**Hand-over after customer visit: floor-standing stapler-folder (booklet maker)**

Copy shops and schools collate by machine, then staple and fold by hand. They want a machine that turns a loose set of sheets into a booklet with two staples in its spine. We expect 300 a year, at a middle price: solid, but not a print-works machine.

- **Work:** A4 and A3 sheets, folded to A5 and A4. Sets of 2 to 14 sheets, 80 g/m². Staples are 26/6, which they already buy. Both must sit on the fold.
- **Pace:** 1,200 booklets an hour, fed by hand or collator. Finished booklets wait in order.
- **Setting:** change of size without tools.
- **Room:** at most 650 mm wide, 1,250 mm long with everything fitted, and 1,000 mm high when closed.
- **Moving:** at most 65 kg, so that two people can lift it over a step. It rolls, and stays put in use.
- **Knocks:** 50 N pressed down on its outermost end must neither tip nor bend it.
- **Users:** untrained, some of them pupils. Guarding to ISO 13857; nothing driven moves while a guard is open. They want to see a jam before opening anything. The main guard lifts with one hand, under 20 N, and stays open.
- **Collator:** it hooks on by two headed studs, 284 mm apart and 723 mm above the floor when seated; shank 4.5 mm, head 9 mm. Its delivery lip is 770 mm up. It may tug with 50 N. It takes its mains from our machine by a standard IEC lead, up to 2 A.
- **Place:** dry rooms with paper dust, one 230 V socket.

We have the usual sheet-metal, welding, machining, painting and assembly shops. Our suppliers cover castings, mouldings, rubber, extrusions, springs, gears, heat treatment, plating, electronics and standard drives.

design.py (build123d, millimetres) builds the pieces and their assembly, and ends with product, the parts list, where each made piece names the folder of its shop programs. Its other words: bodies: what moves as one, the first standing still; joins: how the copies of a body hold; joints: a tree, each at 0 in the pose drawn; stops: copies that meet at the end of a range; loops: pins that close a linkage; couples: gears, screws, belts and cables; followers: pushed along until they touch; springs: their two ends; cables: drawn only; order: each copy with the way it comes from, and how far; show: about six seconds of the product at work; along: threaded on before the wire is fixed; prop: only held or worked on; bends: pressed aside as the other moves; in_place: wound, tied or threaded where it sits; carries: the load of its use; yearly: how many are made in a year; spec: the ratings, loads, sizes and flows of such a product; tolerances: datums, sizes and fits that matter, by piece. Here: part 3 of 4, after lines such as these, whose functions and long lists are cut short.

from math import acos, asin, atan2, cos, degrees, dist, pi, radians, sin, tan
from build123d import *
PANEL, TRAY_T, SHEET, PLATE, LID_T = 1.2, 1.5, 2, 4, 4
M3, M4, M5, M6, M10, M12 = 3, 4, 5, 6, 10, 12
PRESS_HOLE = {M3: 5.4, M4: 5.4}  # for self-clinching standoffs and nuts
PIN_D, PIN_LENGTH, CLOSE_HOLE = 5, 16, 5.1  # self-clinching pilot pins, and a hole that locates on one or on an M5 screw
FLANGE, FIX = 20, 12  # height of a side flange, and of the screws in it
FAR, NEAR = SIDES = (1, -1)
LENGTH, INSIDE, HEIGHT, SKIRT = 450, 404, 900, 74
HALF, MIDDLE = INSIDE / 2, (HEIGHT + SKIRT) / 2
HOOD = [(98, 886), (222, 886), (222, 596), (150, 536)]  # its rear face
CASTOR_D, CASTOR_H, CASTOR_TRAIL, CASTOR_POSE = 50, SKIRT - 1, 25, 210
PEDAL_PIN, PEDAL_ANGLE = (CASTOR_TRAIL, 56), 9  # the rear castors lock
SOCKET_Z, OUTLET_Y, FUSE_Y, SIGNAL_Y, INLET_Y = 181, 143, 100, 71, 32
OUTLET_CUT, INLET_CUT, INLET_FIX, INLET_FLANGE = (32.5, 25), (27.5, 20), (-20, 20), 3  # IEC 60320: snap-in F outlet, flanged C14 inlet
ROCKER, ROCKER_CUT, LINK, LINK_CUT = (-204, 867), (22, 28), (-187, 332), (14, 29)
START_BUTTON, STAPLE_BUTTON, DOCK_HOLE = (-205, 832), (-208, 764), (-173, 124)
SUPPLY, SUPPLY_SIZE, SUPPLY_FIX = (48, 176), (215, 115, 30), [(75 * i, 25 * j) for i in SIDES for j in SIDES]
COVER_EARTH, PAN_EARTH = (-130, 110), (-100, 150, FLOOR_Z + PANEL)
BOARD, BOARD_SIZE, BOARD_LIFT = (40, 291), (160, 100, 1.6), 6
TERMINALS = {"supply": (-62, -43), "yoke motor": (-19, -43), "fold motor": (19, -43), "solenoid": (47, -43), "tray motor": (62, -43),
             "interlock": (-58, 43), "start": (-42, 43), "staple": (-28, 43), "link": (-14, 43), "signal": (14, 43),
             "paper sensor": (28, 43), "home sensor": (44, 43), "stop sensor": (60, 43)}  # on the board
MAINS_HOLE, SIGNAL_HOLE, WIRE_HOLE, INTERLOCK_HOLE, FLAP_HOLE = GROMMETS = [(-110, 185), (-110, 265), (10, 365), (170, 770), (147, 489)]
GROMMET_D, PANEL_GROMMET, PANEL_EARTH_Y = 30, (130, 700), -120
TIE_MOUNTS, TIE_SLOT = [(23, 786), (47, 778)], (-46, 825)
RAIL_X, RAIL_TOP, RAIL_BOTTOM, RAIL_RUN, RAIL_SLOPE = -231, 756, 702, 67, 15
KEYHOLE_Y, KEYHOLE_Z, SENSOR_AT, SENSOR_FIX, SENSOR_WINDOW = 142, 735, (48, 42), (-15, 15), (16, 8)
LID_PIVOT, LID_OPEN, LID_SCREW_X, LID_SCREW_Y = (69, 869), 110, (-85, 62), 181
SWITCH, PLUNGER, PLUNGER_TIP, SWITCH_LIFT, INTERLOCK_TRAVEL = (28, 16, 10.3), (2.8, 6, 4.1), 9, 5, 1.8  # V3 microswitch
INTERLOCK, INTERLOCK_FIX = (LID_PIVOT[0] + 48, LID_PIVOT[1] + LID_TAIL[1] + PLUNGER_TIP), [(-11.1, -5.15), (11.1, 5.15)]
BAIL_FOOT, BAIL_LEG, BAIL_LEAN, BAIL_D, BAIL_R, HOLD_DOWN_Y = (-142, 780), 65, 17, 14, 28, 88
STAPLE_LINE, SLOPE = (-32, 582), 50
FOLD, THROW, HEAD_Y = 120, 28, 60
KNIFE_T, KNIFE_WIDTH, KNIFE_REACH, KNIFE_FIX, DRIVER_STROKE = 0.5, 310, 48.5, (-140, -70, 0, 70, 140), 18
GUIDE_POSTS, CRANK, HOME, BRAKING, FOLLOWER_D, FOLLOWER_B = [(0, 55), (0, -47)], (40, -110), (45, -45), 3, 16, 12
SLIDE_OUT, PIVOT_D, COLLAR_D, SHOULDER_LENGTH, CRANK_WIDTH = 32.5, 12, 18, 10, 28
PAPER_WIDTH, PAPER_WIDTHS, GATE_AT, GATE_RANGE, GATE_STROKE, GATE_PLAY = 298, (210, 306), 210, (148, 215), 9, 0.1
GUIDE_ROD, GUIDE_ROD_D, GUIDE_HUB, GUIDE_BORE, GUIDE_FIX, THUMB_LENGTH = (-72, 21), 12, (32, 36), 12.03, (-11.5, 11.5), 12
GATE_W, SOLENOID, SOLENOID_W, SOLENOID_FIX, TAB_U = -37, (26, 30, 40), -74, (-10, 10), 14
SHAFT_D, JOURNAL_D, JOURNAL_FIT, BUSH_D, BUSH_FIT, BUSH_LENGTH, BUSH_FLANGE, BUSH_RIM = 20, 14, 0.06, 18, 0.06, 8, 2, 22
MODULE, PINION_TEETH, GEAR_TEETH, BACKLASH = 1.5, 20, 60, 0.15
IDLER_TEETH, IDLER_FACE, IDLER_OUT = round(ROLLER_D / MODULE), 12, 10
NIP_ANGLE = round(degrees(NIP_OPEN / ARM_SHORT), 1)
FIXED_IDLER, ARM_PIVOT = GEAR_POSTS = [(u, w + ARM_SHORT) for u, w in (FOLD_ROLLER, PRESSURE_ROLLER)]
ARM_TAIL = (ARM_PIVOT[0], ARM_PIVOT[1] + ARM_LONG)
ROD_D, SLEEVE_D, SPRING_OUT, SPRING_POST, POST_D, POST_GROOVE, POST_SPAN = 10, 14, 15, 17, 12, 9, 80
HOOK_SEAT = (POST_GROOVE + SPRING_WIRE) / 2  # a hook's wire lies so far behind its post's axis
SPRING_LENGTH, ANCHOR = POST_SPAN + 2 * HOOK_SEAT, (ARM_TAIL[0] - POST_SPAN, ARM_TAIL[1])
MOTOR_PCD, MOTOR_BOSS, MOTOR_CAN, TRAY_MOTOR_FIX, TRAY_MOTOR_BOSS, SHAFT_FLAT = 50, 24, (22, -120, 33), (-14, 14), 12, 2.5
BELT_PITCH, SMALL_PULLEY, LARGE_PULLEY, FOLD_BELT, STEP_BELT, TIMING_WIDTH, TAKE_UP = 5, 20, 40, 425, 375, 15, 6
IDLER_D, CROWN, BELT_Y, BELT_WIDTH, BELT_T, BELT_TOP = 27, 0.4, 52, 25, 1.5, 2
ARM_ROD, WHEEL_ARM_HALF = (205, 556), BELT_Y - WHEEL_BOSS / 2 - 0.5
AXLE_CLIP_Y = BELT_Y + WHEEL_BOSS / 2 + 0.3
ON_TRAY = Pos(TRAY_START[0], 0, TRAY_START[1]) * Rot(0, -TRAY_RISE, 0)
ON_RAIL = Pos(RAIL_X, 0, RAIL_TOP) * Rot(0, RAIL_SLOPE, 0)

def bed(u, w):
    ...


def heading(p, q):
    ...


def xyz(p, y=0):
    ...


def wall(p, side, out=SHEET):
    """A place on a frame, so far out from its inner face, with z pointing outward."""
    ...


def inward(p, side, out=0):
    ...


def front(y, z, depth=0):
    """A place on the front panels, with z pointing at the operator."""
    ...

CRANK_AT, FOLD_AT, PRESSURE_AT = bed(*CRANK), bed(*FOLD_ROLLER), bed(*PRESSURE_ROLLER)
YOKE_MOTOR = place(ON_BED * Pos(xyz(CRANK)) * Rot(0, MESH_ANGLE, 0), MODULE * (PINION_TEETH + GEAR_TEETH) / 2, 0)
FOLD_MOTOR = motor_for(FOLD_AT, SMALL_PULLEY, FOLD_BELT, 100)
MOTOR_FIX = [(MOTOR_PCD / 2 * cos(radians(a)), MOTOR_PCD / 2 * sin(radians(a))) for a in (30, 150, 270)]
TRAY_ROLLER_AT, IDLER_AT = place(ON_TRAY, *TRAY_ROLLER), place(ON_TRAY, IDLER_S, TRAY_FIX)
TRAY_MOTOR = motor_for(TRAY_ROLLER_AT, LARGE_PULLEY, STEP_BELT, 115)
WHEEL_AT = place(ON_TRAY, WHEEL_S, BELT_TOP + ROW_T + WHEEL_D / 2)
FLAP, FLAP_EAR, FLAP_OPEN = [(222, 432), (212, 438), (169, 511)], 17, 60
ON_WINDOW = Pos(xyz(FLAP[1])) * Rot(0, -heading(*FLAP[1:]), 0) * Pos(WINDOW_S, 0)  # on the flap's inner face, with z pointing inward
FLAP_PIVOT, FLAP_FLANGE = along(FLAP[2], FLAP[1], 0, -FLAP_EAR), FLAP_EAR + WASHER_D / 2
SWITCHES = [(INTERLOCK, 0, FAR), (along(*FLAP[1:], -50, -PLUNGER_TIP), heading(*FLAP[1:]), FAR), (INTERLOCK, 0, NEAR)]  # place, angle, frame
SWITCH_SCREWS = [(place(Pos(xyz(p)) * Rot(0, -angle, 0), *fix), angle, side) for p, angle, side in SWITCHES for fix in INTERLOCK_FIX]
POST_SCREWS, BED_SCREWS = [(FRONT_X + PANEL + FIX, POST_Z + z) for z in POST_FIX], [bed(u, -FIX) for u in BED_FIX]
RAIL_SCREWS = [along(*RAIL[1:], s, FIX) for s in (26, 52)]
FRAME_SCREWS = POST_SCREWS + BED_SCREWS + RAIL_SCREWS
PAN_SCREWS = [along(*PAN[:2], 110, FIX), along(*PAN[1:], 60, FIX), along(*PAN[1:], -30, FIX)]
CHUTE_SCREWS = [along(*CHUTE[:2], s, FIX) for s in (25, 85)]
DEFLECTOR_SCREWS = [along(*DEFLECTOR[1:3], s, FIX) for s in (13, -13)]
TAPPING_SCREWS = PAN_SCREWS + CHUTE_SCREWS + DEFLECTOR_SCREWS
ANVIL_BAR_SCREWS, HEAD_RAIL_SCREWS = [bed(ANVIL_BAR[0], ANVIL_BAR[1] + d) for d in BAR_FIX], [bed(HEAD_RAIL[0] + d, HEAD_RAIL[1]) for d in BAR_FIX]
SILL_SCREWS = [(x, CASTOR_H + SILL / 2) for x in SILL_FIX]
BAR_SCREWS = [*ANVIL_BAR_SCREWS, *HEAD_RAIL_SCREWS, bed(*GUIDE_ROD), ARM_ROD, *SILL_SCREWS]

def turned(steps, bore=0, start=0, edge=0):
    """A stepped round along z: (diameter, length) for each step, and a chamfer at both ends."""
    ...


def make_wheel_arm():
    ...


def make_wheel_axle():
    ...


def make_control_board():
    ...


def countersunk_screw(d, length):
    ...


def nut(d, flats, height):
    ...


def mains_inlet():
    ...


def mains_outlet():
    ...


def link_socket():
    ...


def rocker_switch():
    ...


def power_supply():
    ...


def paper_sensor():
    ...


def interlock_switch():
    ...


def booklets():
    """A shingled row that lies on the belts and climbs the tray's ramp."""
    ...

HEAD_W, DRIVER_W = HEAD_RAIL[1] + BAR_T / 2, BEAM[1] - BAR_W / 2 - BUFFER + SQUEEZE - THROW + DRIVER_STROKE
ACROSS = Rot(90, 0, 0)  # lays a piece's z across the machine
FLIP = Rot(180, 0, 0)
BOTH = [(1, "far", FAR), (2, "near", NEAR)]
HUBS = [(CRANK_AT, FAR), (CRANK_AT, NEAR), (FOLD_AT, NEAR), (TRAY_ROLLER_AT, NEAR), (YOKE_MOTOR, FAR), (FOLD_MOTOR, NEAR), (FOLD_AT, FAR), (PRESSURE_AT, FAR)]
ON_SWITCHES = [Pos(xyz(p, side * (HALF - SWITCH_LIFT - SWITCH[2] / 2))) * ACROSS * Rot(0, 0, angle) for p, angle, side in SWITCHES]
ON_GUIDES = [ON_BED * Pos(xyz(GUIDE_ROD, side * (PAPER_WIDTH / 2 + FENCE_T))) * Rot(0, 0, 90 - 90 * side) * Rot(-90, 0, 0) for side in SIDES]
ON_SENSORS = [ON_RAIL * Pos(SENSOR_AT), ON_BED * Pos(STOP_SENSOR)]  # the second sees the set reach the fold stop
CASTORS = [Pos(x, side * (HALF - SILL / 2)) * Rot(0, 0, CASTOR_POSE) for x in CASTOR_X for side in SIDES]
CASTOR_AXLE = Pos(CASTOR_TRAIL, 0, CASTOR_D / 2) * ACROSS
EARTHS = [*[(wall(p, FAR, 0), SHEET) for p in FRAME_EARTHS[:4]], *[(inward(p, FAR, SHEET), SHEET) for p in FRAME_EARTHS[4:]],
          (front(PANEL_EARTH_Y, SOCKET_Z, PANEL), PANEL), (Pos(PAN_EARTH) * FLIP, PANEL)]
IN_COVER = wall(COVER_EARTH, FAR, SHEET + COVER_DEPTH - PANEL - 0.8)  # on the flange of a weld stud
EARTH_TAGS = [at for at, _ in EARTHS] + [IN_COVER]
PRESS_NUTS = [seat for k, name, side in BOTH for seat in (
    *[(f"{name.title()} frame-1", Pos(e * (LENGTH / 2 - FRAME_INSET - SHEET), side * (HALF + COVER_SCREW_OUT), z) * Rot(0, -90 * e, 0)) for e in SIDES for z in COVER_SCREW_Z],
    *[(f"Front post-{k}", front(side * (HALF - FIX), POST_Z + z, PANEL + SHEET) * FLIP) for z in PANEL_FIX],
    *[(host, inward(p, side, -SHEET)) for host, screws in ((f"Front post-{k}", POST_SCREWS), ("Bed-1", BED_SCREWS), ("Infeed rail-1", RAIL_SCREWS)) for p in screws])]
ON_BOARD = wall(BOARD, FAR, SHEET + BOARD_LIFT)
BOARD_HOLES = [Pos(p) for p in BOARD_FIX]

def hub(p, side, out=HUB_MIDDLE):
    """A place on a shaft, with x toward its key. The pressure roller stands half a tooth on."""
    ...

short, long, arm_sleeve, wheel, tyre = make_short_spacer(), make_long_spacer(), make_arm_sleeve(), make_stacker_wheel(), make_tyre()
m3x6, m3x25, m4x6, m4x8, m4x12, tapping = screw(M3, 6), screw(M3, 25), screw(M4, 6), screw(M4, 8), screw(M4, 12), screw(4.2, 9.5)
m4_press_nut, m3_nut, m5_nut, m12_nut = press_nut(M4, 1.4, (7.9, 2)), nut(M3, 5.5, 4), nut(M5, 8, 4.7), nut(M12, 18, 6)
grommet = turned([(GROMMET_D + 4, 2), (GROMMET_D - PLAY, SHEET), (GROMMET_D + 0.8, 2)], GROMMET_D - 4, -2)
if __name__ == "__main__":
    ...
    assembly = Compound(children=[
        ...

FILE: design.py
        Pos(xyz(ARM_ROD)) * Rot(0, -heading(ARM_ROD, WHEEL_AT), 0) * make_wheel_arm(),  # Wheel arm-1
        Pos(xyz(WHEEL_AT)) * ACROSS * make_wheel_axle(),  # Wheel axle-1
        *[Pos(xyz(WHEEL_AT, s * BELT_Y)) * ACROSS * wheel for s in SIDES],  # Stacker wheel
        *[Pos(xyz(WHEEL_AT, s * BELT_Y)) * ACROSS * tyre for s in SIDES],  # Tyre
        *[wall(WHEEL_AT, s, AXLE_CLIP_Y - HALF) * turned([(14, 0.9)], 7) for s in SIDES],  # Wheel clip
        ON_TRAY * Pos(0, 0, BELT_TOP) * booklets(),  # Booklets-1

        front(INLET_Y, SOCKET_Z) * mains_inlet(),  # Mains inlet-1

        *[front(INLET_Y + y, SOCKET_Z, -INLET_FLANGE) * countersunk_screw(M3, 10) for y in INLET_FIX],  # Inlet screw
        *[front(INLET_Y + y, SOCKET_Z, PANEL) * FLIP * Rot(0, 0, 30) * m3_nut for y in INLET_FIX],  # Inlet nut
        front(OUTLET_Y, SOCKET_Z) * mains_outlet(),  # Mains outlet-1
        front(FUSE_Y, SOCKET_Z) * turned([(10, 20), (M12, 10), (18, 3), (14, 5)], start=-30, edge=1),  # Fuse holder-1
        front(SIGNAL_Y, SOCKET_Z) * (turned([(M12, 14), (19, 2)], start=-14, edge=0.5) - Cylinder(5, 12)),  # Signal socket-1
        inward(ROCKER, FAR) * rocker_switch(),  # Mains switch-1
        inward(LINK, FAR) * link_socket(),  # Link socket-1
        inward(START_BUTTON, FAR) * turned([(M12, 20), (18, 3), (14, 5)], start=-20, edge=1),  # Start button-1
        inward(STAPLE_BUTTON, FAR) * turned([(M12, 20), (15, 3), (9, 4)], start=-20, edge=1),  # Staple button-1
        wall(bed(*HOME), FAR, SLIDE_OUT - 2) * turned([(M12, 45)], start=-45),  # Home sensor-1
        *[wall(p, FAR) * Rot(0, 0, 30) * m12_nut for p in (START_BUTTON, STAPLE_BUTTON, bed(*HOME))],  # Panel nut
        inward(bed(*HOME), FAR) * m12_nut,  # Panel nut-4
        *[front(y, SOCKET_Z, PANEL + 6) * m12_nut for y in (FUSE_Y, SIGNAL_Y)],  # Panel nut
        *[at * Pos(0, 0, -SHEET) * paper_sensor() for at in ON_SENSORS],  # Paper sensor
        *[at * Pos(0, y) * FLIP * turned([(M3, 12)]) for at in ON_SENSORS for y in SENSOR_FIX],  # Sensor stud
        *[at * Pos(0, y, -SHEET - 4) * FLIP * m3_nut for at in ON_SENSORS for y in SENSOR_FIX],  # Sensor nut
        *[at * interlock_switch() for at in ON_SWITCHES],  # Interlock switch
        *[at * Pos(0, PLUNGER[1] / 2 - PLUNGER_TIP) * Box(*PLUNGER) for at in ON_SWITCHES],  # Interlock plunger
        *[inward(p, s) * turned([(6, SWITCH_LIFT)], 3.2) for p, _, s in SWITCH_SCREWS],  # Interlock spacer
        *[inward(p, s, -SWITCH_LIFT - SWITCH[2]) * m3x25 for p, _, s in SWITCH_SCREWS],  # Interlock screw
        *[wall(p, s) * m3_nut for p, _, s in SWITCH_SCREWS],  # Interlock nut
        wall(SUPPLY, FAR) * power_supply(),  # Power supply-1
        *[inward(SUPPLY, FAR) * Pos(p) * m4x6 for p in SUPPLY_FIX],  # Supply screw
        ON_BOARD * make_control_board(),  # Control board-1
        *[wall(BOARD, FAR) * at * turned([(PRESS_HOLE[M3], SHEET + BOARD_LIFT)], M3, -SHEET) for at in BOARD_HOLES],  # Board spacer
        *[ON_BOARD * at * Pos(0, 0, BOARD_SIZE[2]) * m3x6 for at in BOARD_HOLES],  # Board screw
        *[wall(p, FAR, 0) * grommet for p in GROMMETS],  # Grommet
        front(*PANEL_GROMMET, SHEET) * grommet,  # Grommet-6
        *[wall(p, FAR) * turned([(16, 12)], M4, edge=1) for p in TIE_MOUNTS],  # Tie mount
        *[inward(p, FAR) * m4x12 for p in TIE_MOUNTS],  # Mount screw
        *[at * Pos(0, 0, t) * m4x8 for at, t in EARTHS],  # Earth stud
        IN_COVER * turned([(M4, 8), (10, 0.8)], start=-8),  # Weld stud-1
        *[at * Pos(0, 0, -0.8) * turned([(10, 0.8)], 4.3) for at in EARTH_TAGS],  # Earth tag
        *[at * Pos(0, 0, -4) * nut(M4, 7, 3.2) for at in EARTH_TAGS],  # Earth nut
    ])


# The product: joints, wiring and order of assembly

def copies(name, last, first=1):
    return [f"{name}-{k}" for k in range(first, last + 1)]


def put(names, way, travel=40, **more):
    return {"put": [names] if isinstance(names, str) else names, "from": list(way), "travel": travel, **more}


def each_side(name, count=1, after=0):
    """Two steps from outside: `count` copies at the far frame, and as many at the near one."""
    return [put(copies(name, after + (k + 1) * count, after + k * count + 1), Y * side) for k, side in enumerate(SIDES)]


def far_screws(points):
    """The step that screws a cross member to the far frame."""
    return put([f"{name}-{row.index(p) + 1}" for name, row in CROSS_SCREWS.items() for p in points if p in row], Y)


def friction_hinges(first, edgeways, aside):
    return [step for k, side in enumerate(SIDES, first) for step in (
        put(f"Friction washer-{k}", edgeways, 30),
        *[{"put": [name], "path": [-Y * side * 6, aside * 20, -Y * side * 24, X * 200]}
          for name in (*copies("Wave washer", min(2 * k, 6), 2 * k - 1), f"Hinge bush-{k}")],
        put(f"Pivot screw-{k}", -Y * side, 30), put(f"Hinge nut-{k}", Y * side))]


def idler_gear(k, lock):
    return [*[put(f"{name}-{k}", Y) for name in ("Gear post", "Idler gear", "Gear washer", "Gear screw")], put(lock, -Y)]


def castor(part, k):
    return f"Castor {part}-{k}" if k < 3 else f"Rear castor {part}-{k - 2}"


def with_nuts(host):
    """Steps that lay a piece down and press its nuts in."""
    return [put(host, Z), *[put(f"Press nut-{k}", at.z_axis.direction, 20) for k, (seat, at) in enumerate(PRESS_NUTS, 1) if seat == host]]


def hinge(name, p, y=0, on="frame", **more):
    return {"name": name, "type": "hinge", "on": on, "moves": name, "at": xyz(p, y), "axis": Y, **more}


def slider(name, at, axis, on="frame", **more):
    return {"name": name, "type": "slide", "on": on, "moves": name, "at": at, "axis": axis, **more}


def wire(colour, *points, d=2, moving=()):
    """A wire of a loom, after the slack loop of a moving end."""
    corners = [Vector(p) for p in points]
    runs = [(p, q, 1 + int((q - p).length / 50)) for p, q in zip(corners, corners[1:])]
    ties = [["frame", p + (q - p) * k / count] for p, q, count in runs for k in range(1, count + 1)]  # cable ties and their stick-on bases
    return {"d": d, "finish": f"{colour} plastic", "through": [*moving, ["frame", corners[0]], *ties]}


def harness(terminal, colours, *points, pitch=2.5, on_carriage=()):
    """Wires side by side, from a part to its terminal on the board."""
    points = [*points, *[(ON_BOARD * Pos(*TERMINALS[terminal], z)).position for z in (36, BOARD_SIZE[2])]]
    shifts = [X * pitch * (k - (len(colours) - 1) / 2) for k in range(len(colours))]
    return [wire(colour, *[shift + p for p in points], d=1.8 if pitch > 3 else 1.2, moving=[["carriage", shift + p, Y - Z] for p in on_carriage])
            for colour, shift in zip(colours, shifts)]


def through(hole, x=0, z=0):
    """The way out through a grommet in the far frame."""
    return [(hole[0] + x, HALF + out, hole[1] + z) for out in (-25, 0, 14)]


def behind(y, depth, up=0):
    return front(y, SOCKET_Z + up, depth).position


def outside(p, out, x=0, z=0):
    return p[0] + x, HALF + out, p[1] + z


def from_earth(k):
    """The way off the tag of the frame's earth stud k."""
    return [(EARTH_TAGS[k - 1] * Pos(p)).position for p in ((-4.5, 0, -0.8), (-8, 0, -20))]


def from_switch(k, pole):
    """The way off a terminal of interlock switch k."""
    return [(ON_SWITCHES[k - 1] * Pos(SWITCH[0] / 2 + out, 3 * pole, SWITCHES[k - 1][2] * out)).position for out in (0, 10)]


X, Y, Z = Vector(1, 0, 0), Vector(0, 1, 0), Vector(0, 0, 1)
U, W = X.rotate(Axis.Y, SLOPE), Z.rotate(Axis.Y, SLOPE)
RAIL_UP, BAIL_FRONT = Z.rotate(Axis.Y, RAIL_SLOPE), -X.rotate(Axis.Y, BAIL_LEAN)
GUIDE_RANGE = [(width - PAPER_WIDTH) / 2 for width in PAPER_WIDTHS]
CARRIAGE_RANGE = [u - GATE_AT for u in GATE_RANGE]
HOOD_BEND = (HOOD[2][0] - 2 * PANEL, HOOD[2][1] + PANEL)
ARM_LIFT = round(heading(ARM_ROD, HOOD_BEND) - degrees(asin((FIX + 2 * PANEL) / dist(ARM_ROD, HOOD_BEND))) - heading(ARM_ROD, WHEEL_AT), 1)
CROSS_SCREWS = {"Bar screw": BAR_SCREWS, "Frame screw": FRAME_SCREWS, "Tapping screw": TAPPING_SCREWS}
SUPPLY_END = (SUPPLY[0] - SUPPLY_SIZE[0] / 2, SUPPLY[1])
RISER, MAINS_RISER = [(-180, 700), (-180, 370)], [(-208, 820), (-208, 270)]  # wires run down the far frame here, clear of the yoke
MAINS_D = 3.2  # double-insulated
LEADS, SENSOR_LEADS = ("red", "black"), ("brown", "black", "blue")

PAINT, BLACK, ZINC, BRIGHT = "#c4c4c4 paint", "black paint", "zinc steel", "steel"
DC01, S235, FREE_CUTTING = "steel DC01", "mild steel S235", "free-cutting steel 11SMnPb30"

MADE = [
    (DC01, PAINT, "Far frame, Near frame, Upper panel, Inlet panel, Hood, Base pan, Infeed rail, Tray, Wheel arm"),
    (DC01, PAINT, "Far lid arm, Near lid arm, Exit flap"),
    (DC01, ZINC, "Front post, Bed, Gate, Fold finger, Pointer, Chute, Deflector, Hold down"),
    ("wear steel 450 HB", "blackened steel", "Slide plate"),
    (S235, ZINC, "Stop carriage, Roller arm, Anvil bar, Staple beam, Knife bar, Arm sleeve"),
    (S235, BLACK, "Bail, Stay, Side guide"),
    ("aluminium 6061-T6", BLACK, "Castor sill"),
    ("aluminium 6061-T6", "aluminium", "Head rail"),
    (FREE_CUTTING, ZINC, "Arm tie, Stay tie, Arm rod, Idler axle, Wheel axle, Spring post, Short spacer, Long spacer, Guide post"),
    ("steel C45", "blackened steel", "Shaft, Fold shaft, Pressure shaft, Crank, Crank gear, Pinion, Gear post"),
    ("tool steel O1", "blackened steel", "Anvil"),
    ("stainless spring steel 301", "stainless steel", "Folding knife"),
    ("stainless steel 303", "stainless steel", "Guide rod"),
    ("spring steel", BRIGHT, "Nip spring"),
    ("phosphor bronze", "bronze", "Bush, Idler gear"),
    ("brass C360", "brass", "Guide hub, Shoulder bush, Hinge bush"),
    ("aluminium 5052-H32", "black anodised aluminium", "Scale, Length scale"),
    ("aluminium 5052-H32", PAINT, "Side cover, Cover cap, Belt guard"),
    ("acetal (POM)", "white plastic", "Idler, Slide block"),
    ("ABS", "#c4c4c4 plastic", "Stacker wheel"),
    ("rubber EPDM", "black rubber", "Roller sleeve, Tyre"),
    ("PET", "#7c4c0c clear", "Lid, Flap window"),
    ("FR4", "green plastic", "Control board"),
]
LOCKED = {  # screws that come with a patch of thread lock
    "ISO7045 M3x6": "Gate screw, Board screw", "ISO7045 M4x6": "Supply screw, Finger screw", "ISO7045 M4x12": "Guide screw",
    "ISO7045 M4x8": "Cover screw, Panel screw, Frame screw, Solenoid screw, Knife screw",
    "ISO7045 M5x12": "Bar screw, Head screw, Yoke screw, Motor screw, Axle screw", "ISO7045 M6x12": "Post screw",
    "ISO7045 M5x16": "Tray screw", "ISO7045 M5x20": "Pivot screw", "ISO7045 M5x25": "Anchor screw, Foot screw", "ISO7045 M5x30": "Tie screw, Gear screw",
    "ISO4762 M5x8": "Stop screw", "ISO10642 M4x16": "Anvil screw", "ISO4762 M5x20": "Crank screw", "ISO4026 M4x8": "Set screw",
    "ISO4017 M3x6": "Tray motor screw",  # a spanner reaches them behind the pulley, with the belt on
}
STANDARD = {
    "ISO7045 M3x25": "Interlock screw", "ISO7045 M4x8": "Earth stud", "ISO7045 M4x12": "Mount screw", "ISO7045 M4x16": "Lid screw",
    "TAPPING 4.2x9.5": "Tapping screw, Hood screw, Hold down screw",
    "ISO10511 M3": "Sensor nut, Interlock nut, Inlet nut, Guard nut", "ISO10511 M4": "Lid nut", "ISO7040 M5": "Hanger nut",
    "ISO4032 M4": "Earth nut", "ISO4032 M5": "Outer nut, Inner nut, Hinge nut", "ISO4035 M12x1": "Panel nut",
    "ISO7089 M4": "Finger washer, Lid washer", "NYLON M12": "Friction washer", "DIN137 M12": "Wave washer", "DIN6799 10": "Hub clip", "DIN6799 7": "Wheel clip",
}


def unit(what, finish, material, grams, *threads):
    return {"bought": what, "finish": finish, "material": material, "grams": grams, "threads": list(threads)}


def thread(d, start, end, male=True):
    return {"male": male, "d": d, "pitch": {M3: 0.5, M4: 0.7, M5: 0.8, M6: 1, M10: 1.5, M12: 1}[d], "from": start, "to": end}


def fits(seat, *features):
    """Datum A is the face that the piece seats on, and B its first fit."""
    return {"general": GENERAL, "datums": [seat, features[0][0]], "features": [{"at": at, "size": size, "ra": 0.8} for at, size in features]}


def shaft_fits(shoulder):
    """The journals are datums A and B; the shoulders set the end play."""
    journals = [((JOURNAL_FIT - JOURNAL_D) / 2, 0, side * (HALF + SHEET)) for side in SIDES]
    return {"general": GENERAL, "datums": [*journals, (8.5, 0, shoulder)],
            "features": [*[{"at": at, "size": "h7", "ra": 0.8} for at in journals], {"at": (8.5, 0, -shoulder), "place": 0.2}]}


GENERAL = "ISO 2768-mK"
CASTOR, MOTOR = "swivel castor 50 mm, M10 x 15 stem, 40 kg", "worm gear motor 24 V 120 W, 150 rpm, 5 N m, suppressed"
STAPLER, PULL = "stapling head for 26/6 staples, with return spring", "pull solenoid 24 V 10 W, 9 mm stroke, with return spring"
SMALL_MOTOR, TRACK_ROLLER = "spur gear motor 37 mm, 24 V 6 W, 100 rpm, 0.3 N m, suppressed", "needle track roller NATR5, 5 x 16 x 12"
MICRO, PLASTIC, ORIGIN = "V3 plunger microswitch 16 A", "black plastic", (0, 0, 0)
REAR_CASTOR = "total-lock swivel castor 50 mm, M10 x 15 stem, 40 kg"

product = {
    "name": "Stapler-folder (booklet maker)",
    "yearly": 300,
    "pieces": {
        **{name: {"folder": name.lower().replace(" ", "_"), "material": material, "finish": finish} for material, finish, names in MADE for name in names.split(", ")},
        **{name: {"bought": standard, "finish": "zinc steel, thread lock"} for standard, names in LOCKED.items() for name in names.split(", ")},
        **{name: {"bought": standard} for standard, names in STANDARD.items() for name in names.split(", ")},
        **{f"{name} {part}": unit(what, *make) for name, what in (("Castor", CASTOR), ("Rear castor", REAR_CASTOR)) for part, *make in (
            ("stem", "chrome", "steel", 50, thread(M10, (0, 0, CASTOR_H), (0, 0, CASTOR_H + 15))), ("fork", "chrome", "steel", 80), ("wheel", "dark grey plastic", "PP", 35))},
        "Rear castor brake": unit(REAR_CASTOR, "chrome", "steel", 25),
        "Gear motor": unit(MOTOR, "aluminium", "aluminium", 1650, *[thread(M5, (x, y, 0), (x, y, 12), False) for x, y in MOTOR_FIX]),
        "Motor shaft": unit(MOTOR, BRIGHT, "steel", 50),
        "Tray motor": unit(SMALL_MOTOR, ZINC, "steel", 190, *[thread(M3, (x, 0, 0), (x, 0, 5), False) for x in TRAY_MOTOR_FIX]),
        "Tray motor shaft": unit(SMALL_MOTOR, BRIGHT, "steel", 5),
        "Buffer": unit("rubber buffer 20 x 20, 70 Shore A, 130 N/mm, steel stud M6 x 10", "black rubber", "rubber", 14, thread(M6, ORIGIN, (0, 0, 10))),
        "Staple head": unit(STAPLER, ZINC, "steel", 260),
        "Staple driver": unit(STAPLER, BRIGHT, "hardened steel", 40),
        "Solenoid": unit(PULL, ZINC, "steel", 140, *[thread(M4, (13, 0, w), (7, 0, w), False) for w in SOLENOID_FIX]),
        "Solenoid plunger": unit(PULL, BRIGHT, "steel", 25, thread(M3, (1, 0, 0), (5, 0, 0), False)),
        "Interlock switch": unit(MICRO, PLASTIC, "PBT", 6),
        "Interlock plunger": unit(MICRO, PLASTIC, "PBT", 0.1),
        "Interlock spacer": unit("spacer 6 x 3.2 x 5", "nickel", "brass", 1),

        **dict.fromkeys(("Thumb screw", "Length knob"), unit("knurled thumb screw M5 x 12, brass tip", PLASTIC, "steel", 10, thread(M5, ORIGIN, (0, 0, -THUMB_LENGTH)))),
        "Shoulder screw": unit("pan-head shoulder screw M4 x 6, shoulder 7 x 4", ZINC, "steel", 3, thread(M4, ORIGIN, (0, 0, -6))),
        "Gear washer": unit("large washer ISO 7093 M5", ZINC, "steel", 1.5),
        "Roller hub": unit(TRACK_ROLLER, BRIGHT, "hardened steel", 4),
        "Crank roller": unit(TRACK_ROLLER, BRIGHT, "hardened steel", 10),
        "Press nut": unit("self-clinching nut M4, knurled", ZINC, "steel", 1, thread(M4, (0, 0, -1.4), (0, 0, 2), False)),
        "Pilot pin": unit("self-clinching pilot pin 5 x 16, knurled flush head", ZINC, "steel", 2.5),
        "Hanger stud": unit("self-clinching stud M5 x 20, knurled flush head", ZINC, "steel", 3, thread(M5, (0, 0, SHEET), (0, 0, 20))),
        "Sensor stud": unit("self-clinching stud M3 x 12, knurled flush head", ZINC, "steel", 0.6, thread(M3, (0, 0, SHEET), (0, 0, 12))),
        "Guard stud": unit("self-clinching stud M3 x 8, knurled flush head", ZINC, "steel", 0.4, thread(M3, (0, 0, TRAY_T), (0, 0, 8))),
        "Weld stud": unit("aluminium earthing weld stud M4 x 8, flange 10", "aluminium", "aluminium", 0.5, thread(M4, ORIGIN, (0, 0, -8))),
        "Hub ring": unit("shim ring DIN 988 14 x 20 x 2", BRIGHT, "steel", 2.5),
        "Key": unit("parallel key DIN 6885 A 5 x 5 x 16", BRIGHT, "steel", 3),
        "Small pulley": unit("timing pulley HTD 5M, 20 teeth, 14 mm keyed bore", "aluminium", "aluminium", 30),
        "Large pulley": unit("timing pulley HTD 5M, 40 teeth, 14 mm keyed bore", "aluminium", "aluminium", 143),
        "Tray pulley": unit("timing pulley HTD 5M, 20 teeth, 6 mm bore", "aluminium", "aluminium", 35, thread(M4, (SHAFT_FLAT, 0, 0), (15, 0, 0), False)),
        "Timing belt": unit(f"timing belt HTD {FOLD_BELT}-5M-{TIMING_WIDTH}", "black rubber", "rubber", 25),
        "Tray timing belt": unit(f"timing belt HTD {STEP_BELT}-5M-{TIMING_WIDTH}", "black rubber", "rubber", 22),
        "Tray belt": unit("flat elastic conveyor belt 25 x 1.5, spliced in place", "black rubber", "rubber", 50),
        "Inlet screw": {"bought": "ISO10642 M3x10", "finish": "blackened steel"},
        "Mains inlet": unit("flanged mains inlet IEC 60320 C14, 250 V 10 A", PLASTIC, "PA6", 12),
        "Mains outlet": unit("snap-in mains outlet IEC 60320 F, 250 V 10 A", PLASTIC, "PA6", 14),
        "Fuse holder": unit("panel fuse holder with fuse 5 x 20, T 5 A 250 V", PLASTIC, "PA6", 8, thread(M12, ORIGIN, (0, 0, -10))),
        "Signal socket": unit("round signal socket M12, 2 poles", "chrome", "zinc", 10, thread(M12, ORIGIN, (0, 0, -14))),
        "Link socket": unit("snap-in collator signal socket", PLASTIC, "PA6", 6),
        "Mains switch": unit("snap-in rocker switch, 2 poles, 250 V 16 A", PLASTIC, "PA6", 14),
        "Start button": unit("push button 12 mm, 24 V", PLASTIC, "PA6", 6, thread(M12, ORIGIN, (0, 0, -20))),
        "Staple button": unit("latching push button 12 mm, 24 V", "chrome", "brass", 10, thread(M12, ORIGIN, (0, 0, -20))),
        "Home sensor": unit("inductive sensor M12, 4 mm range, 24 V, NPN", "nickel", "brass", 25, thread(M12, ORIGIN, (0, 0, -45))),
        "Paper sensor": unit("reflective optical sensor 5 V", PLASTIC, "PC", 4),
        "Power supply": unit("enclosed power supply 230 V to 24 V, 350 W, overload protected", "aluminium", "aluminium", 760, *[thread(M4, (x, y, 0), (x, y, 5), False) for x, y in SUPPLY_FIX]),
        "Board spacer": unit("self-clinching standoff M3 x 8", ZINC, "steel", 1, thread(M3, (0, 0, -SHEET), (0, 0, BOARD_LIFT), False)),
        "Grommet": unit("snap-in nylon grommet for a 30 mm hole", PLASTIC, "PA6", 2),
        "Tie mount": unit("nylon cable tie mount M4", "white plastic", "PA6", 2, thread(M4, ORIGIN, (0, 0, 12), False)),
        "Earth tag": unit("toothed ring terminal M4", "brass", "brass", 0.4),
        "Booklets": {**unit("row of A4 booklets", "#c4b8c4 paper", "paper", 1900), "prop": True},
    },
    "bodies": {
        "frame": ["Far frame-1"],
        "lid": ["Lid-1", "Far lid arm-1", "Near lid arm-1", *copies("Lid washer", 4), *copies("Lid screw", 4), *copies("Lid nut", 4)],
        "flap": ["Exit flap-1", "Flap window-1"],
        **{f"interlock {k}": [f"Interlock plunger-{k}"] for k in (1, 2, 3)},
        **{f"{name} guide": [f"Side guide-{k}", f"Guide hub-{k}", *copies("Guide screw", 2 * k, 2 * k - 1), f"Thumb screw-{k}"] for k, name, _ in BOTH},
        "carriage": ["Stop carriage-1", *copies("Fold finger", 2), *copies("Finger washer", 4), *copies("Finger screw", 4), "Pointer-1", "Length knob-1",
                     "Solenoid-1", *copies("Solenoid screw", 2)],
        "gate": ["Solenoid plunger-1", "Gate-1", "Gate screw-1"],
        "yoke motor": ["Motor shaft-1", "Pinion-1", "Key-5", "Hub clip-5"],
        "crankshaft": ["Shaft-1", "Crank gear-1", "Crank-1", *copies("Roller hub", 2), *copies("Crank screw", 2), *copies("Key", 2), *copies("Hub clip", 2),
                       *copies("Hub ring", 2)],
        **{f"{name} crank roller": [f"Crank roller-{k}"] for k, name, _ in BOTH},
        "yoke": ["Staple beam-1", *copies("Buffer", 2), "Knife bar-1", "Folding knife-1", *copies("Knife screw", len(KNIFE_FIX)), *copies("Slide plate", 2), *copies("Yoke screw", 8)],
        **{f"{name} driver": [f"Staple driver-{k}"] for k, name, _ in BOTH},
        "fold motor": ["Motor shaft-2", "Small pulley-1", "Key-6", "Hub clip-6"],
        "fold roller": ["Fold shaft-1", "Roller sleeve-1", "Small pulley-2", "Key-3", "Hub clip-3", "Pinion-2", "Key-7", "Hub clip-7", "Hub ring-3", "Hub ring-5"],
        **{f"idler gear {k}": [f"Idler gear-{k}"] for k in (1, 2)},
        "nip": [*copies("Roller arm", 2), *copies("Bush", 8, 7), "Arm tie-1", *copies("Spring post", 4, 3), *copies("Tie screw", 2)],
        "pressure roller": ["Pressure shaft-1", "Roller sleeve-2", "Pinion-3", "Key-8", "Hub clip-8"],
        "tray motor": ["Tray motor shaft-1", "Tray pulley-1", "Set screw-1"],
        "tray roller": ["Shaft-2", "Large pulley-1", "Key-4", "Hub clip-4", "Hub ring-4"],
        **{f"{name} idler": [f"Idler-{k}"] for k, name, _ in BOTH},
        "wheel arm": ["Wheel arm-1", "Wheel axle-1", *copies("Wheel clip", 2)],
        **{f"{name} wheel": [f"Stacker wheel-{k}", f"Tyre-{k}"] for k, name, _ in BOTH},
        **{f"castor {part} {k}": [castor(part, k)] for part in ("fork", "wheel") for k in range(1, 5)},
        **{f"castor brake {k}": [castor("brake", k)] for k in (3, 4)},
    },
    "joins": [
        *[[f"Cover cap-{k}", f"Side cover-{(k + 1) // 2}", "weld"] for k in range(1, 5)],  # TIG corner seams, dressed flush
        *[[f"Bush-{k}", seat, "press"] for k, seat in enumerate(["Far frame-1"] * 3 + ["Near frame-1"] * 3 + copies("Roller arm", 2), 1)],
        ["Weld stud-1", "Side cover-1", "weld"],
        # Self-clinching parts: the sheet flows into their undercuts and round their sunk heads
        *[[f"Press nut-{k}", host, "press"] for k, (host, _) in enumerate(PRESS_NUTS, 1)],
        *[[name, host, "press"] for host, names in (
            ("Bed-1", copies("Hanger stud", 2) + copies("Sensor stud", 4, 3)), ("Infeed rail-1", copies("Sensor stud", 2)),
            ("Far frame-1", copies("Board spacer", 6) + copies("Pilot pin", 4)), ("Near frame-1", copies("Pilot pin", 8, 5)), ("Tray-1", copies("Guard stud", 6))) for name in names],
        *[[f"Scale-{k}", "Infeed rail-1", "glue"] for k in (1, 2)], ["Length scale-1", "Bed-1", "glue"], ["Flap window-1", "Exit flap-1", "glue"],
        *[[f"Tyre-{k}", f"Stacker wheel-{k}", "glue"] for k in (1, 2)],
        ["Roller sleeve-1", "Fold shaft-1", "overmould"], ["Roller sleeve-2", "Pressure shaft-1", "overmould"],
        ["Mains outlet-1", "Inlet panel-1", "snap"], ["Grommet-6", "Upper panel-1", "snap"],
        *[[name, "Far frame-1", "snap"] for name in ("Mains switch-1", "Link socket-1", *copies("Grommet", 5))],
        *[["Booklets-1", f"Tray belt-{k}", "rests"] for k in (1, 2)],
    ],
    "joints": [
        hinge("lid", LID_PIVOT, range=[0, LID_OPEN], holds_by=["Wave washer-1", "Far lid arm-1"]),
        hinge("flap", FLAP_PIVOT, axis=-Y, range=[0, FLAP_OPEN], holds_by=["Wave washer-5", "Exit flap-1"]),
        *[slider(f"interlock {k}", at.position, at.y_axis.direction, range=[-INTERLOCK_TRAVEL, 0]) for k, at in enumerate(ON_SWITCHES, 1)],
        *[slider(f"{name} guide", ON_GUIDES[k - 1].position, Y * side, range=GUIDE_RANGE, holds_by=[f"Thumb screw-{k}", "Guide rod-1"]) for k, name, side in BOTH],
        slider("carriage", xyz(bed(GATE_AT + FOLD / 2, -PLATE)), U, range=CARRIAGE_RANGE, holds_by=["Pointer-1", "Bed-1"]),
        slider("gate", xyz(bed(GATE_AT + SHEET / 2, GATE_W)), W, "carriage", range=[-GATE_STROKE, 0], holds_by=["Solenoid plunger-1", "Solenoid-1"]),  # by its return spring
        # A whole turn of the crank staples and folds. With the staple button off it swings to and fro through the folding half only.
        # At 5 A, or while the start button is held, both motors run backward to free a jam.
        hinge("yoke motor", YOKE_MOTOR, HALF, holds_by=["Motor shaft-1", "Gear motor-1"]),
        hinge("crankshaft", CRANK_AT),
        *[hinge(f"{name} crank roller", bed(CRANK[0] + THROW, CRANK[1]), side * (HALF + SLIDE_OUT), "crankshaft") for _, name, side in BOTH],
        slider("yoke", xyz(STAPLE_LINE), W, range=[-THROW, THROW]),
        *[slider(f"{name} driver", xyz(bed(0, HEAD_W), side * HEAD_Y), W, range=[-DRIVER_STROKE, 0]) for _, name, side in BOTH],
        hinge("fold motor", FOLD_MOTOR, -HALF, holds_by=["Motor shaft-2", "Gear motor-2"]),
        hinge("fold roller", FOLD_AT),
        *[hinge(f"idler gear {k}", bed(*p), HALF + IDLER_OUT) for k, p in enumerate(GEAR_POSTS, 1)],
        hinge("nip", bed(*ARM_PIVOT), range=[0, NIP_ANGLE]),
        hinge("pressure roller", PRESSURE_AT, on="nip"),
        hinge("tray motor", TRAY_MOTOR, -HALF),
        hinge("tray roller", TRAY_ROLLER_AT),
        *[hinge(f"{name} idler", IDLER_AT, side * BELT_Y) for _, name, side in BOTH],
        hinge("wheel arm", ARM_ROD, range=[-ARM_LIFT, 0], holds_by="hand"),  # on an empty tray it sinks on, to the belts
        *[hinge(f"{name} wheel", WHEEL_AT, side * BELT_Y, "wheel arm") for _, name, side in BOTH],
        *[hinge(f"castor fork {k}", ORIGIN, at=at.position + Z * CASTOR_H, axis=Z) for k, at in enumerate(CASTORS, 1)],
        *[hinge(f"castor wheel {k}", ORIGIN, on=f"castor fork {k}", at=(at * CASTOR_AXLE).position, axis=Y.rotate(Axis.Z, CASTOR_POSE)) for k, at in enumerate(CASTORS, 1)],
        *[hinge(f"castor brake {k}", ORIGIN, on=f"castor fork {k}", at=(at * Pos(xyz(PEDAL_PIN))).position, axis=Y.rotate(Axis.Z, CASTOR_POSE),
                range=[0, PEDAL_ANGLE], holds_by=[castor("brake", k), castor("fork", k)]) for k, at in enumerate(CASTORS[2:], 3)],
    ],
    "stops": [
        {"joint": "lid", "at": 0, "between": ["Far lid arm-1", "Stop screw-1"]},
        {"joint": "lid", "at": LID_OPEN, "between": ["Far lid arm-1", "Stop screw-2"]},
        {"joint": "flap", "at": 0, "between": ["Exit flap-1", "Pilot pin-3"]},
        {"joint": "flap", "at": FLAP_OPEN, "between": ["Exit flap-1", "Pilot pin-4"]},
        *[{"joint": f"{name} guide", "at": end, "between": [f"Side guide-{k}", "Bed-1"]} for k, name, _ in BOTH for end in GUIDE_RANGE],
        *[{"joint": "carriage", "at": end, "between": ["Stop carriage-1", "Shoulder bush-1"]} for end in CARRIAGE_RANGE],
        {"joint": "nip", "at": 0, "between": ["Roller sleeve-2", "Roller sleeve-1"]},
        {"joint": "nip", "at": NIP_ANGLE, "between": ["Bush-7", "Far frame-1"]},
        {"joint": "wheel arm", "at": 0, "between": ["Tyre-1", "Booklets-1"]},
        {"joint": "wheel arm", "at": -ARM_LIFT, "between": ["Wheel arm-1", "Hood-1"]},
    ],
    "loops": [{"between": ["yoke", "far crank roller"], "type": "slot", "at": xyz(bed(CRANK[0] + THROW, CRANK[1]), HALF + SLIDE_OUT + PLATE / 2), "axis": Y, "along": U}],
    "couples": [
        {"follows": "crankshaft", "drive": "yoke motor", "ratio": -PINION_TEETH / GEAR_TEETH, "between": ["Crank gear-1", "Pinion-1"]},
        {"follows": "fold roller", "drive": "fold motor", "between": ["Small pulley-2", "Small pulley-1"], "belt": "Timing belt-1"},
        {"follows": "tray roller", "drive": "tray motor", "between": ["Large pulley-1", "Tray pulley-1"], "belt": "Tray timing belt-1"},
        {"follows": "idler gear 1", "drive": "fold roller", "ratio": -PINION_TEETH / IDLER_TEETH, "between": ["Idler gear-1", "Pinion-2"]},
        {"follows": "idler gear 2", "drive": "idler gear 1", "ratio": -1, "between": ["Idler gear-2", "Idler gear-1"]},
        {"follows": "pressure roller", "drive": "idler gear 2", "ratio": -IDLER_TEETH / PINION_TEETH, "between": ["Pinion-3", "Idler gear-2"]},
        *[{"follows": f"{name} idler", "drive": "tray roller", "between": [f"Idler-{k}", "Shaft-2"], "belt": f"Tray belt-{k}"} for k, name, _ in BOTH],
    ],
    "followers": [
        *[{"joint": f"{name} driver", "between": [f"Staple driver-{k}", f"Buffer-{k}"], "toward": 1} for k, name, _ in BOTH],
        *[{"joint": f"interlock {k}", "between": [f"Interlock plunger-{k}", guard], "toward": -1}
          for k, guard in enumerate(("Far lid arm-1", "Exit flap-1", "Near lid arm-1"), 1)],
    ],
    "bends": [[f"Buffer-{k}", f"Staple driver-{k}"] for k in (1, 2)],
    "springs": [{"copy": f"Nip spring-{k}", "from": ["frame", xyz(bed(ANCHOR[0] - HOOK_SEAT, ANCHOR[1]), side * (HALF + SPRING_OUT))],
                 "to": ["nip", xyz(bed(ARM_TAIL[0] + HOOK_SEAT, ARM_TAIL[1]), side * (HALF + SPRING_OUT))]} for k, _, side in BOTH],
    "cables": [
        # Mains, with a grommet and a run of its own: inlet, fuse, two-pole switch, supply; the outlet is fused but not switched
        wire("brown", behind(INLET_Y + 7, 22), behind(INLET_Y + 20, 50), behind(FUSE_Y - 12, 50), behind(FUSE_Y - 2, 30), d=MAINS_D),

        wire("brown", behind(FUSE_Y + 2, 30), behind(FUSE_Y + 20, 48), behind(OUTLET_Y - 7, 22), d=MAINS_D),
        wire("blue", behind(INLET_Y - 7, 22), behind(INLET_Y, 62, 14), behind(OUTLET_Y, 58, 14), behind(OUTLET_Y + 7, 22), d=MAINS_D),
        *[wire(colour, start, Vector(start) + X * 30 - Z * 8, *through(MAINS_HOLE, x), outside(MAINS_HOLE, 40, x - 30, 40),
               *[outside(p, 44, x) for p in MAINS_RISER[::-1]], outside(ROCKER, 44, x, -20), outside(ROCKER, 28, x, -8), d=MAINS_D)
          for colour, start, x in (("brown", behind(FUSE_Y + 2, 30, -2), 4), ("blue", behind(INLET_Y - 7, 22, -3), -4))],
        *[wire(colour, outside(ROCKER, 28, x, 8), outside(ROCKER, 52, x), *[outside(p, 52, x) for p in MAINS_RISER],
               outside(SUPPLY_END, 34, -30, 45 + x), outside(SUPPLY_END, 18, 0, 38 + x), d=MAINS_D) for colour, x in (("brown", 4), ("blue", -4))],
        # Earth: each wire has its own tag, stud and nut on the far frame
        *[wire("green-yellow", *from_earth(k), behind(y, 40, drop), behind(y, 22, -6)) for k, y, drop in ((1, INLET_Y, -25), (2, OUTLET_Y, -40))],
        wire("green-yellow", *from_earth(3), behind(PANEL_EARTH_Y, 50, -30), behind(PANEL_EARTH_Y, 24, -8), behind(PANEL_EARTH_Y, PANEL + 0.8, -4.5)),
        wire("green-yellow", *from_earth(4), Vector(PAN_EARTH) + (0, 10, 14), Vector(PAN_EARTH) + (0, 4.5, 0.8)),
        wire("green-yellow", *from_earth(5), outside(SUPPLY_END, 24, -25, 10), outside(SUPPLY_END, 18, 0, 15)),
        wire("green-yellow", *from_earth(6), *[(IN_COVER * Pos(p)).position for p in ((-30, -35, -50), (-50, 10, -40), (-20, 20, -20), (0, 4.5, -0.8))]),
        wire("green-yellow", *[outside(SUPPLY_END, 18, x, z) for x, z in ((0, 15), (-14, 5), (0, -5))]),  # earths the 24 V return
        # Guard loop: two lid switches and the flap's in series carry only the coil current of the board's power relay
        wire("orange", *from_switch(1, 1), *through(INTERLOCK_HOLE, -3), outside(INTERLOCK_HOLE, 35, -3, -10),
             *[outside(p, 15) for p in TIE_MOUNTS[::-1]], *[outside(p, 64) for p in RISER],
             *[(ON_BOARD * Pos(*TERMINALS["interlock"], z) * Pos(-1.25, 0)).position for z in (40, BOARD_SIZE[2])], d=1.4),
        wire("orange", *from_switch(1, -1), *from_switch(3, -1)[::-1], d=1.4),
        wire("orange", *from_switch(3, 1), outside(INTERLOCK, -2 * HALF + 30, 36, 8), outside(INTERLOCK, -30, 36, 8), *through(INTERLOCK_HOLE, 3),
             outside(INTERLOCK_HOLE, 30, 12, -20), outside(FLAP_HOLE, 30, 25, 20), *through(FLAP_HOLE, 3, 3)[::-1], *from_switch(2, -1)[::-1], d=1.4),
        wire("orange", *from_switch(2, 1), *through(FLAP_HOLE, 0, -3), outside(FLAP_HOLE, 45, 0, -25),
             *[(ON_BOARD * Pos(*TERMINALS["interlock"], z) * Pos(1.25, 0)).position for z in (44, BOARD_SIZE[2])], d=1.4),
        # 24 V: supply to board
        wire("red", outside(SUPPLY_END, 18, 0, -20), outside(SUPPLY_END, 40, -22, -15), outside(SUPPLY_END, 50, 12, 40),
             *[(ON_BOARD * Pos(*TERMINALS["supply"], z) * Pos(-2.54, 0)).position for z in (40, BOARD_SIZE[2])]),
        wire("black", outside(SUPPLY_END, 18, 0, -5), outside(SUPPLY_END, 36, -14), outside(SUPPLY_END, 46, 20, 40),
             *[(ON_BOARD * Pos(*TERMINALS["supply"], z) * Pos(2.54, 0)).position for z in (30, BOARD_SIZE[2])]),
        # Drives, sensors, buttons and sockets
        *harness("yoke motor", LEADS, (inward(YOKE_MOTOR, FAR) * Pos(MOTOR_CAN)).position, outside(YOKE_MOTOR, -34, 45, -140), outside(WIRE_HOLE, -45, -15, -25),
                *through(WIRE_HOLE, -5, -5), pitch=5.08),
        *harness("fold motor", LEADS, (inward(FOLD_MOTOR, NEAR) * Rot(0, 0, 180) * Pos(MOTOR_CAN)).position, (25, -140, 185), (10, 100, 260), outside(WIRE_HOLE, -50, 5, -20),
                *through(WIRE_HOLE, 5, -5), pitch=5.08),

        *harness("tray motor", LEADS, xyz(TRAY_MOTOR, 57 - HALF), (120, -125, 240), (60, -100, 200), (25, 100, 260), outside(WIRE_HOLE, -50, 12, -25),
                *through(WIRE_HOLE, 0, -9), pitch=5.08),
        *harness("solenoid", LEADS, outside(WIRE_HOLE, -60, 0, 25), *through(WIRE_HOLE), pitch=5.08,
                 on_carriage=[xyz(bed(GATE_AT, SOLENOID_W - 14), SOLENOID[1] / 2)]),
        *harness("paper sensor", SENSOR_LEADS, (ON_RAIL * Pos(*SENSOR_AT, -9) * Pos(0, 10)).position, (-186, 90, 720),
                *[front(*PANEL_GROMMET, depth).position for depth in (-15, 0, 10)], (-142, 130, 670), (-135, 130, 500), (-60, 125, 385), *through(WIRE_HOLE, -4, 6)),
        *harness("stop sensor", SENSOR_LEADS, *[(ON_SENSORS[1] * Pos(p)).position for p in ((0, 0, -16), (0, 15, -45))], outside(WIRE_HOLE, -50, 15, 10),
                *through(WIRE_HOLE, 0, 9)),
        *harness("home sensor", SENSOR_LEADS, outside(bed(*HOME), SLIDE_OUT - 47), outside(bed(*HOME), -50, -8, -15), (-55, 135, 420), outside(WIRE_HOLE, -55, -10, 10),
                *through(WIRE_HOLE, 4, 6)),
        *[lead for name, p, out in (("start", START_BUTTON, 30), ("staple", STAPLE_BUTTON, 26))
          for lead in harness(name, LEADS, outside(p, 20), outside(p, out, 24, -8), *[outside(q, out) for q in RISER], outside(BOARD, out + 26, -70))],
        *harness("link", LEADS, outside(LINK, 20), outside(LINK, 34, 30), outside(BOARD, 48, -70, -20)),
        *harness("signal", LEADS, behind(SIGNAL_Y, 14), behind(SIGNAL_Y, 26, 15), behind(SIGNAL_Y + 20, 30, 100), *through(SIGNAL_HOLE), outside(SIGNAL_HOLE, 50, 30, 20)),
    ],
    "order": [
        {"group": "bed", "steps": [
            *with_nuts("Bed-1"), put([*copies("Hanger stud", 2), *copies("Sensor stud", 4, 3), "Length scale-1"], W),
            put("Paper sensor-2", -W), put(copies("Sensor nut", 4, 3), -W),
            {"group": "carriage", "steps": [
                put("Stop carriage-1", Z), put(["Solenoid-1", "Solenoid plunger-1"], -U), put(copies("Solenoid screw", 2), U),
                put(copies("Fold finger", 2), -W), put(copies("Finger washer", 4), -W), put(copies("Finger screw", 4), -W)]},
            put("@carriage", -W), put(copies("Shoulder bush", 2), -W), put(copies("Hanger nut", 2), -W), put("Gate-1", -U), put("Gate screw-1", -U),
            put("Pointer-1", W), put("Length knob-1", W)]},
        *[{"group": f"{name} guide", "steps": [put(f"Guide hub-{k}", Z), put(f"Side guide-{k}", -Y * side), put(copies("Guide screw", 2 * k, 2 * k - 1), -Y * side)]}
          for k, name, side in BOTH],
        {"group": "guides", "steps": [put("Guide rod-1", Z), *[put(f"@{name} guide", Y * side, 80) for _, name, side in BOTH], put(copies("Thumb screw", 2), W)]},
        {"group": "anvils", "steps": [put("Anvil bar-1", Z), put(copies("Anvil", 2), W), put(copies("Anvil screw", 4), W)]},
        {"group": "heads", "steps": [
            put("Head rail-1", Z), *[put([f"Staple head-{k}", f"Staple driver-{k}"], W) for k in (1, 2)], put(copies("Head screw", 4), W)]},
        {"group": "beam", "steps": [put("Staple beam-1", Z), put(copies("Buffer", 2), -W)]},
        {"group": "knife", "steps": [put("Knife bar-1", Z), put("Folding knife-1", U), put(copies("Knife screw", len(KNIFE_FIX)), U)]},
        {"group": "fold roller", "steps": [put("Fold shaft-1", Z), put("Roller sleeve-1", Y, INSIDE)]},
        {"group": "pressure roller", "steps": [put("Pressure shaft-1", Z), put("Roller sleeve-2", Y, INSIDE)]},
        {"group": "infeed", "steps": [
            *with_nuts("Infeed rail-1"), put([*copies("Sensor stud", 2), *copies("Scale", 2)], RAIL_UP),
            put("Paper sensor-1", -RAIL_UP), put(copies("Sensor nut", 2), -RAIL_UP)]},
        {"group": "bail", "steps": [put("Bail-1", Z), put(copies("Hold down", 2), BAIL_FRONT), put(copies("Hold down screw", 2), BAIL_FRONT)]},
        {"group": "stacker", "steps": [
            put("Wheel arm-1", Z), put("Wheel axle-1", Y, 150), *each_side("Stacker wheel"), *each_side("Tyre"), put(copies("Wheel clip", 2), X),
            put("Arm rod-1", Y, INSIDE), *[put(f"Arm sleeve-{k}", Y * side, HALF) for k, _, side in BOTH]]},
        {"group": "studded tray", "steps": [put("Tray-1", Z), put(copies("Guard stud", 6), ON_TRAY.z_axis.direction)]},
        {"group": "tray", "steps": [
            put("Idler axle-1", Z), *[put(f"Idler-{k}", Y * side, HALF) for k, _, side in BOTH], put("@studded tray", Z), *each_side("Axle screw")]},
        {"group": "lid", "steps": [
            put("Lid-1", Z), put(["Far lid arm-1", "Near lid arm-1"], -Z), put(copies("Lid washer", 4), Z), put(copies("Lid screw", 4), Z), put(copies("Lid nut", 4), -Z)]},
        {"group": "sockets", "steps": [
            put("Inlet panel-1", Z), put(["Mains inlet-1", "Mains outlet-1", "Fuse holder-1", "Signal socket-1"], -X), put(copies("Panel nut", 6, 5), X),
            put(["Earth stud-7", *copies("Inlet screw", 2)], -X), put("Earth tag-7", X), put(["Earth nut-7", *copies("Inlet nut", 2)], X)]},
        {"group": "pan", "steps": [put("Base pan-1", Z), put("Earth stud-8", -Z), put("Earth tag-8", Z), put("Earth nut-8", Z)]},
        {"group": "upper panel", "steps": [put("Upper panel-1", Z), put("Grommet-6", X)]},
        {"group": "flap", "steps": [put("Exit flap-1", Z), put("Flap window-1", -ON_WINDOW.z_axis.direction)]},
        *[step for k, name, side in BOTH for step in (
            {"group": f"{name} cover", "steps": [put(f"Side cover-{k}", Z), put(f"Cover cap-{2 * k - 1}", -Z), put(f"Cover cap-{2 * k}", Z)]},
            {"group": f"{name} post", "steps": with_nuts(f"Front post-{k}")},
            {"group": f"{name} arm", "steps": [put(f"Roller arm-{k}", Z), put(f"Bush-{6 + k}", -Y * side)]},
            {"group": f"{name} frame", "steps": [
                *with_nuts(f"{name.title()} frame-1"), *[put(copies("Board spacer", 6), -Y)] * (side == FAR),
                put(copies("Pilot pin", 4 * k, 4 * k - 3), Y * side), put(copies("Bush", 3 * k, 3 * k - 2), -Y * side),
                put(copies("Guide post", 2 * k, 2 * k - 1), Y * side), put(copies("Post screw", 2 * k, 2 * k - 1), -Y * side),
                put([f"Gear motor-{k}", f"Motor shaft-{k}"], -Y * side), put(copies("Motor screw", 3 * k, 3 * k - 2), Y * side),
                put(copies("Stop screw", 2 * k, 2 * k - 1), -Y * side), put(copies("Outer nut", 2 * k, 2 * k - 1), Y * side),
                put(f"Spring post-{k}", Y * side), put(f"Anchor screw-{k}", Y * side), put(f"Inner nut-{4 * k - 2}", -Y * side)]})],
        {"group": "drive frame", "steps": [put("@near frame", Z), put(["Tray motor-1", "Tray motor shaft-1"], Y), put(copies("Tray motor screw", 2), -Y)]},
        {"group": "earthed cover", "steps": [put("@far cover", Z), put("Weld stud-1", -Y), put("Earth tag-9", -Y), put("Earth nut-9", -Y)]},
        # The far frame lies on trestles and takes the electrics. Each cross member is screwed to it as it is stood on; the near frame closes them in
        put("@far frame", Z),
        put(["Mains switch-1", "Start button-1", "Staple button-1", "Home sensor-1", *copies("Grommet", 5)], -Y),
        put(copies("Panel nut", 3), Y), put("Panel nut-4", -Y),
        put(copies("Interlock spacer", 4), -Y), *[put([f"Interlock switch-{k}", f"Interlock plunger-{k}"], -Y) for k in (1, 2)],
        put(copies("Interlock screw", 4), -Y), put(copies("Interlock nut", 4), Y),
        *[put(copies(f"Earth {part}", *numbers), way * side) for numbers, way in (((4, 1), Y), ((6, 5), -Y)) for part, side in (("stud", 1), ("tag", -1), ("nut", -1))],
        put(["Power supply-1", *copies("Tie mount", 2)], Y), put([*copies("Supply screw", 4), *copies("Mount screw", 2)], -Y),
        put("Control board-1", Y), put(copies("Board screw", 6), Y),
        put("@far arm", Y), *idler_gear(2, "Inner nut-1"),
        put("@infeed", -Y), far_screws(RAIL_SCREWS), put("@anvils", -Y), far_screws(ANVIL_BAR_SCREWS), put("@knife", -Y),
        {"put": ["@bed"], "path": [W * 7, -Y * LENGTH]}, far_screws(BED_SCREWS), put("@guides", W, 100), far_screws([bed(*GUIDE_ROD)]),
        {"put": ["@heads"], "path": [-Y * PIN_LENGTH, W * 100]}, far_screws(HEAD_RAIL_SCREWS),
        put(["Chute-1", "Deflector-1", "Castor sill-1"], -Y), far_screws(CHUTE_SCREWS + DEFLECTOR_SCREWS + SILL_SCREWS), *idler_gear(1, "Inner nut-9"),
        put("@stacker", -Y), far_screws([ARM_ROD]), put("@far post", -Y), far_screws(POST_SCREWS), put("@pan", -Y), far_screws(PAN_SCREWS),
        put("@fold roller", -Y, LENGTH), put("@pressure roller", -Y, LENGTH), put(copies("Shaft", 2), -Y), put("@beam", -Y, LENGTH),
        put("@drive frame", -Y), put("@near post", -X, 100), put("Castor sill-2", -Z),
        *[put(copies(name, 2 * len(row), len(row) + 1), -Y) for name, row in CROSS_SCREWS.items()],
        put("Arm tie-1", -Y, LENGTH), put("@near arm", -Y), put("Shoulder bush-3", -Y), put("Pivot screw-5", -Y), put("Inner nut-5", Y),
        put(copies("Interlock spacer", 6, 5), Y), put(["Interlock switch-3", "Interlock plunger-3"], Y),
        put(copies("Interlock screw", 6, 5), Y), put(copies("Interlock nut", 6, 5), -Y),
        *[put([castor(part, k) for part in ("stem", "fork", "wheel", "brake")[:3 + (k > 2)]], -Z) for k in range(1, 5)],
        # Tray and bail
        put("@tray", X, 60), put(copies("Stay", 2), -Z), {"put": ["@bail"], "path": [-U * 30, Z * 150]},
        put(copies("Short spacer", 2), X), put(copies("Short spacer", 4, 3), -Z),
        put([*copies("Long spacer", 2), *copies("Stay tie", 2)], -Z), put(copies("Long spacer", 4, 3), X), *each_side("Tray screw", 2), *each_side("Foot screw", 2),
        *[{"put": [f"Inner nut-{4 * k - 1}"], "path": [-Y * side * 15, X * 25, -Z * 60]} for k, _, side in BOTH],
        put("Inner nut-4", -Y), put("Inner nut-8", Y),
        {"put": copies("Tray belt", 2), "in_place": "threaded"},
        put("Belt guard-1", -ON_TRAY.z_axis.direction), put(copies("Guard nut", 6), -ON_TRAY.z_axis.direction),
        # Drives
        put(["Hub ring-1", "Hub ring-5"], Y), put(copies("Hub ring", 4, 2), -Y),
        *[{"put": [f"Key-{k}"], "path": [hub(p, side).x_axis.direction * 5, Y * side * 40]} for k, (p, side) in enumerate(HUBS, 1)],
        put("Crank gear-1", Y), put(copies("Pinion", 3), Y), put(["Crank-1", *copies("Small pulley", 2), "Large pulley-1", "Tray pulley-1"], -Y), put("Set screw-1", U, 20),
        *[{"put": [f"Hub clip-{k}"], "path": [hub(p, side).x_axis.direction * 16, Y * side * 40]} for k, (p, side) in enumerate(HUBS, 1)],
        {"put": ["Timing belt-1", "Tray timing belt-1"], "in_place": "wound"},  # rolled over the flanges, then tensioned by their motors
        *[put([f"Roller hub-{k}", f"Crank roller-{k}"], Y * side) for k, _, side in BOTH], *each_side("Crank screw"),
        *each_side("Slide block", 2), *each_side("Slide plate"), *each_side("Yoke screw", 4),
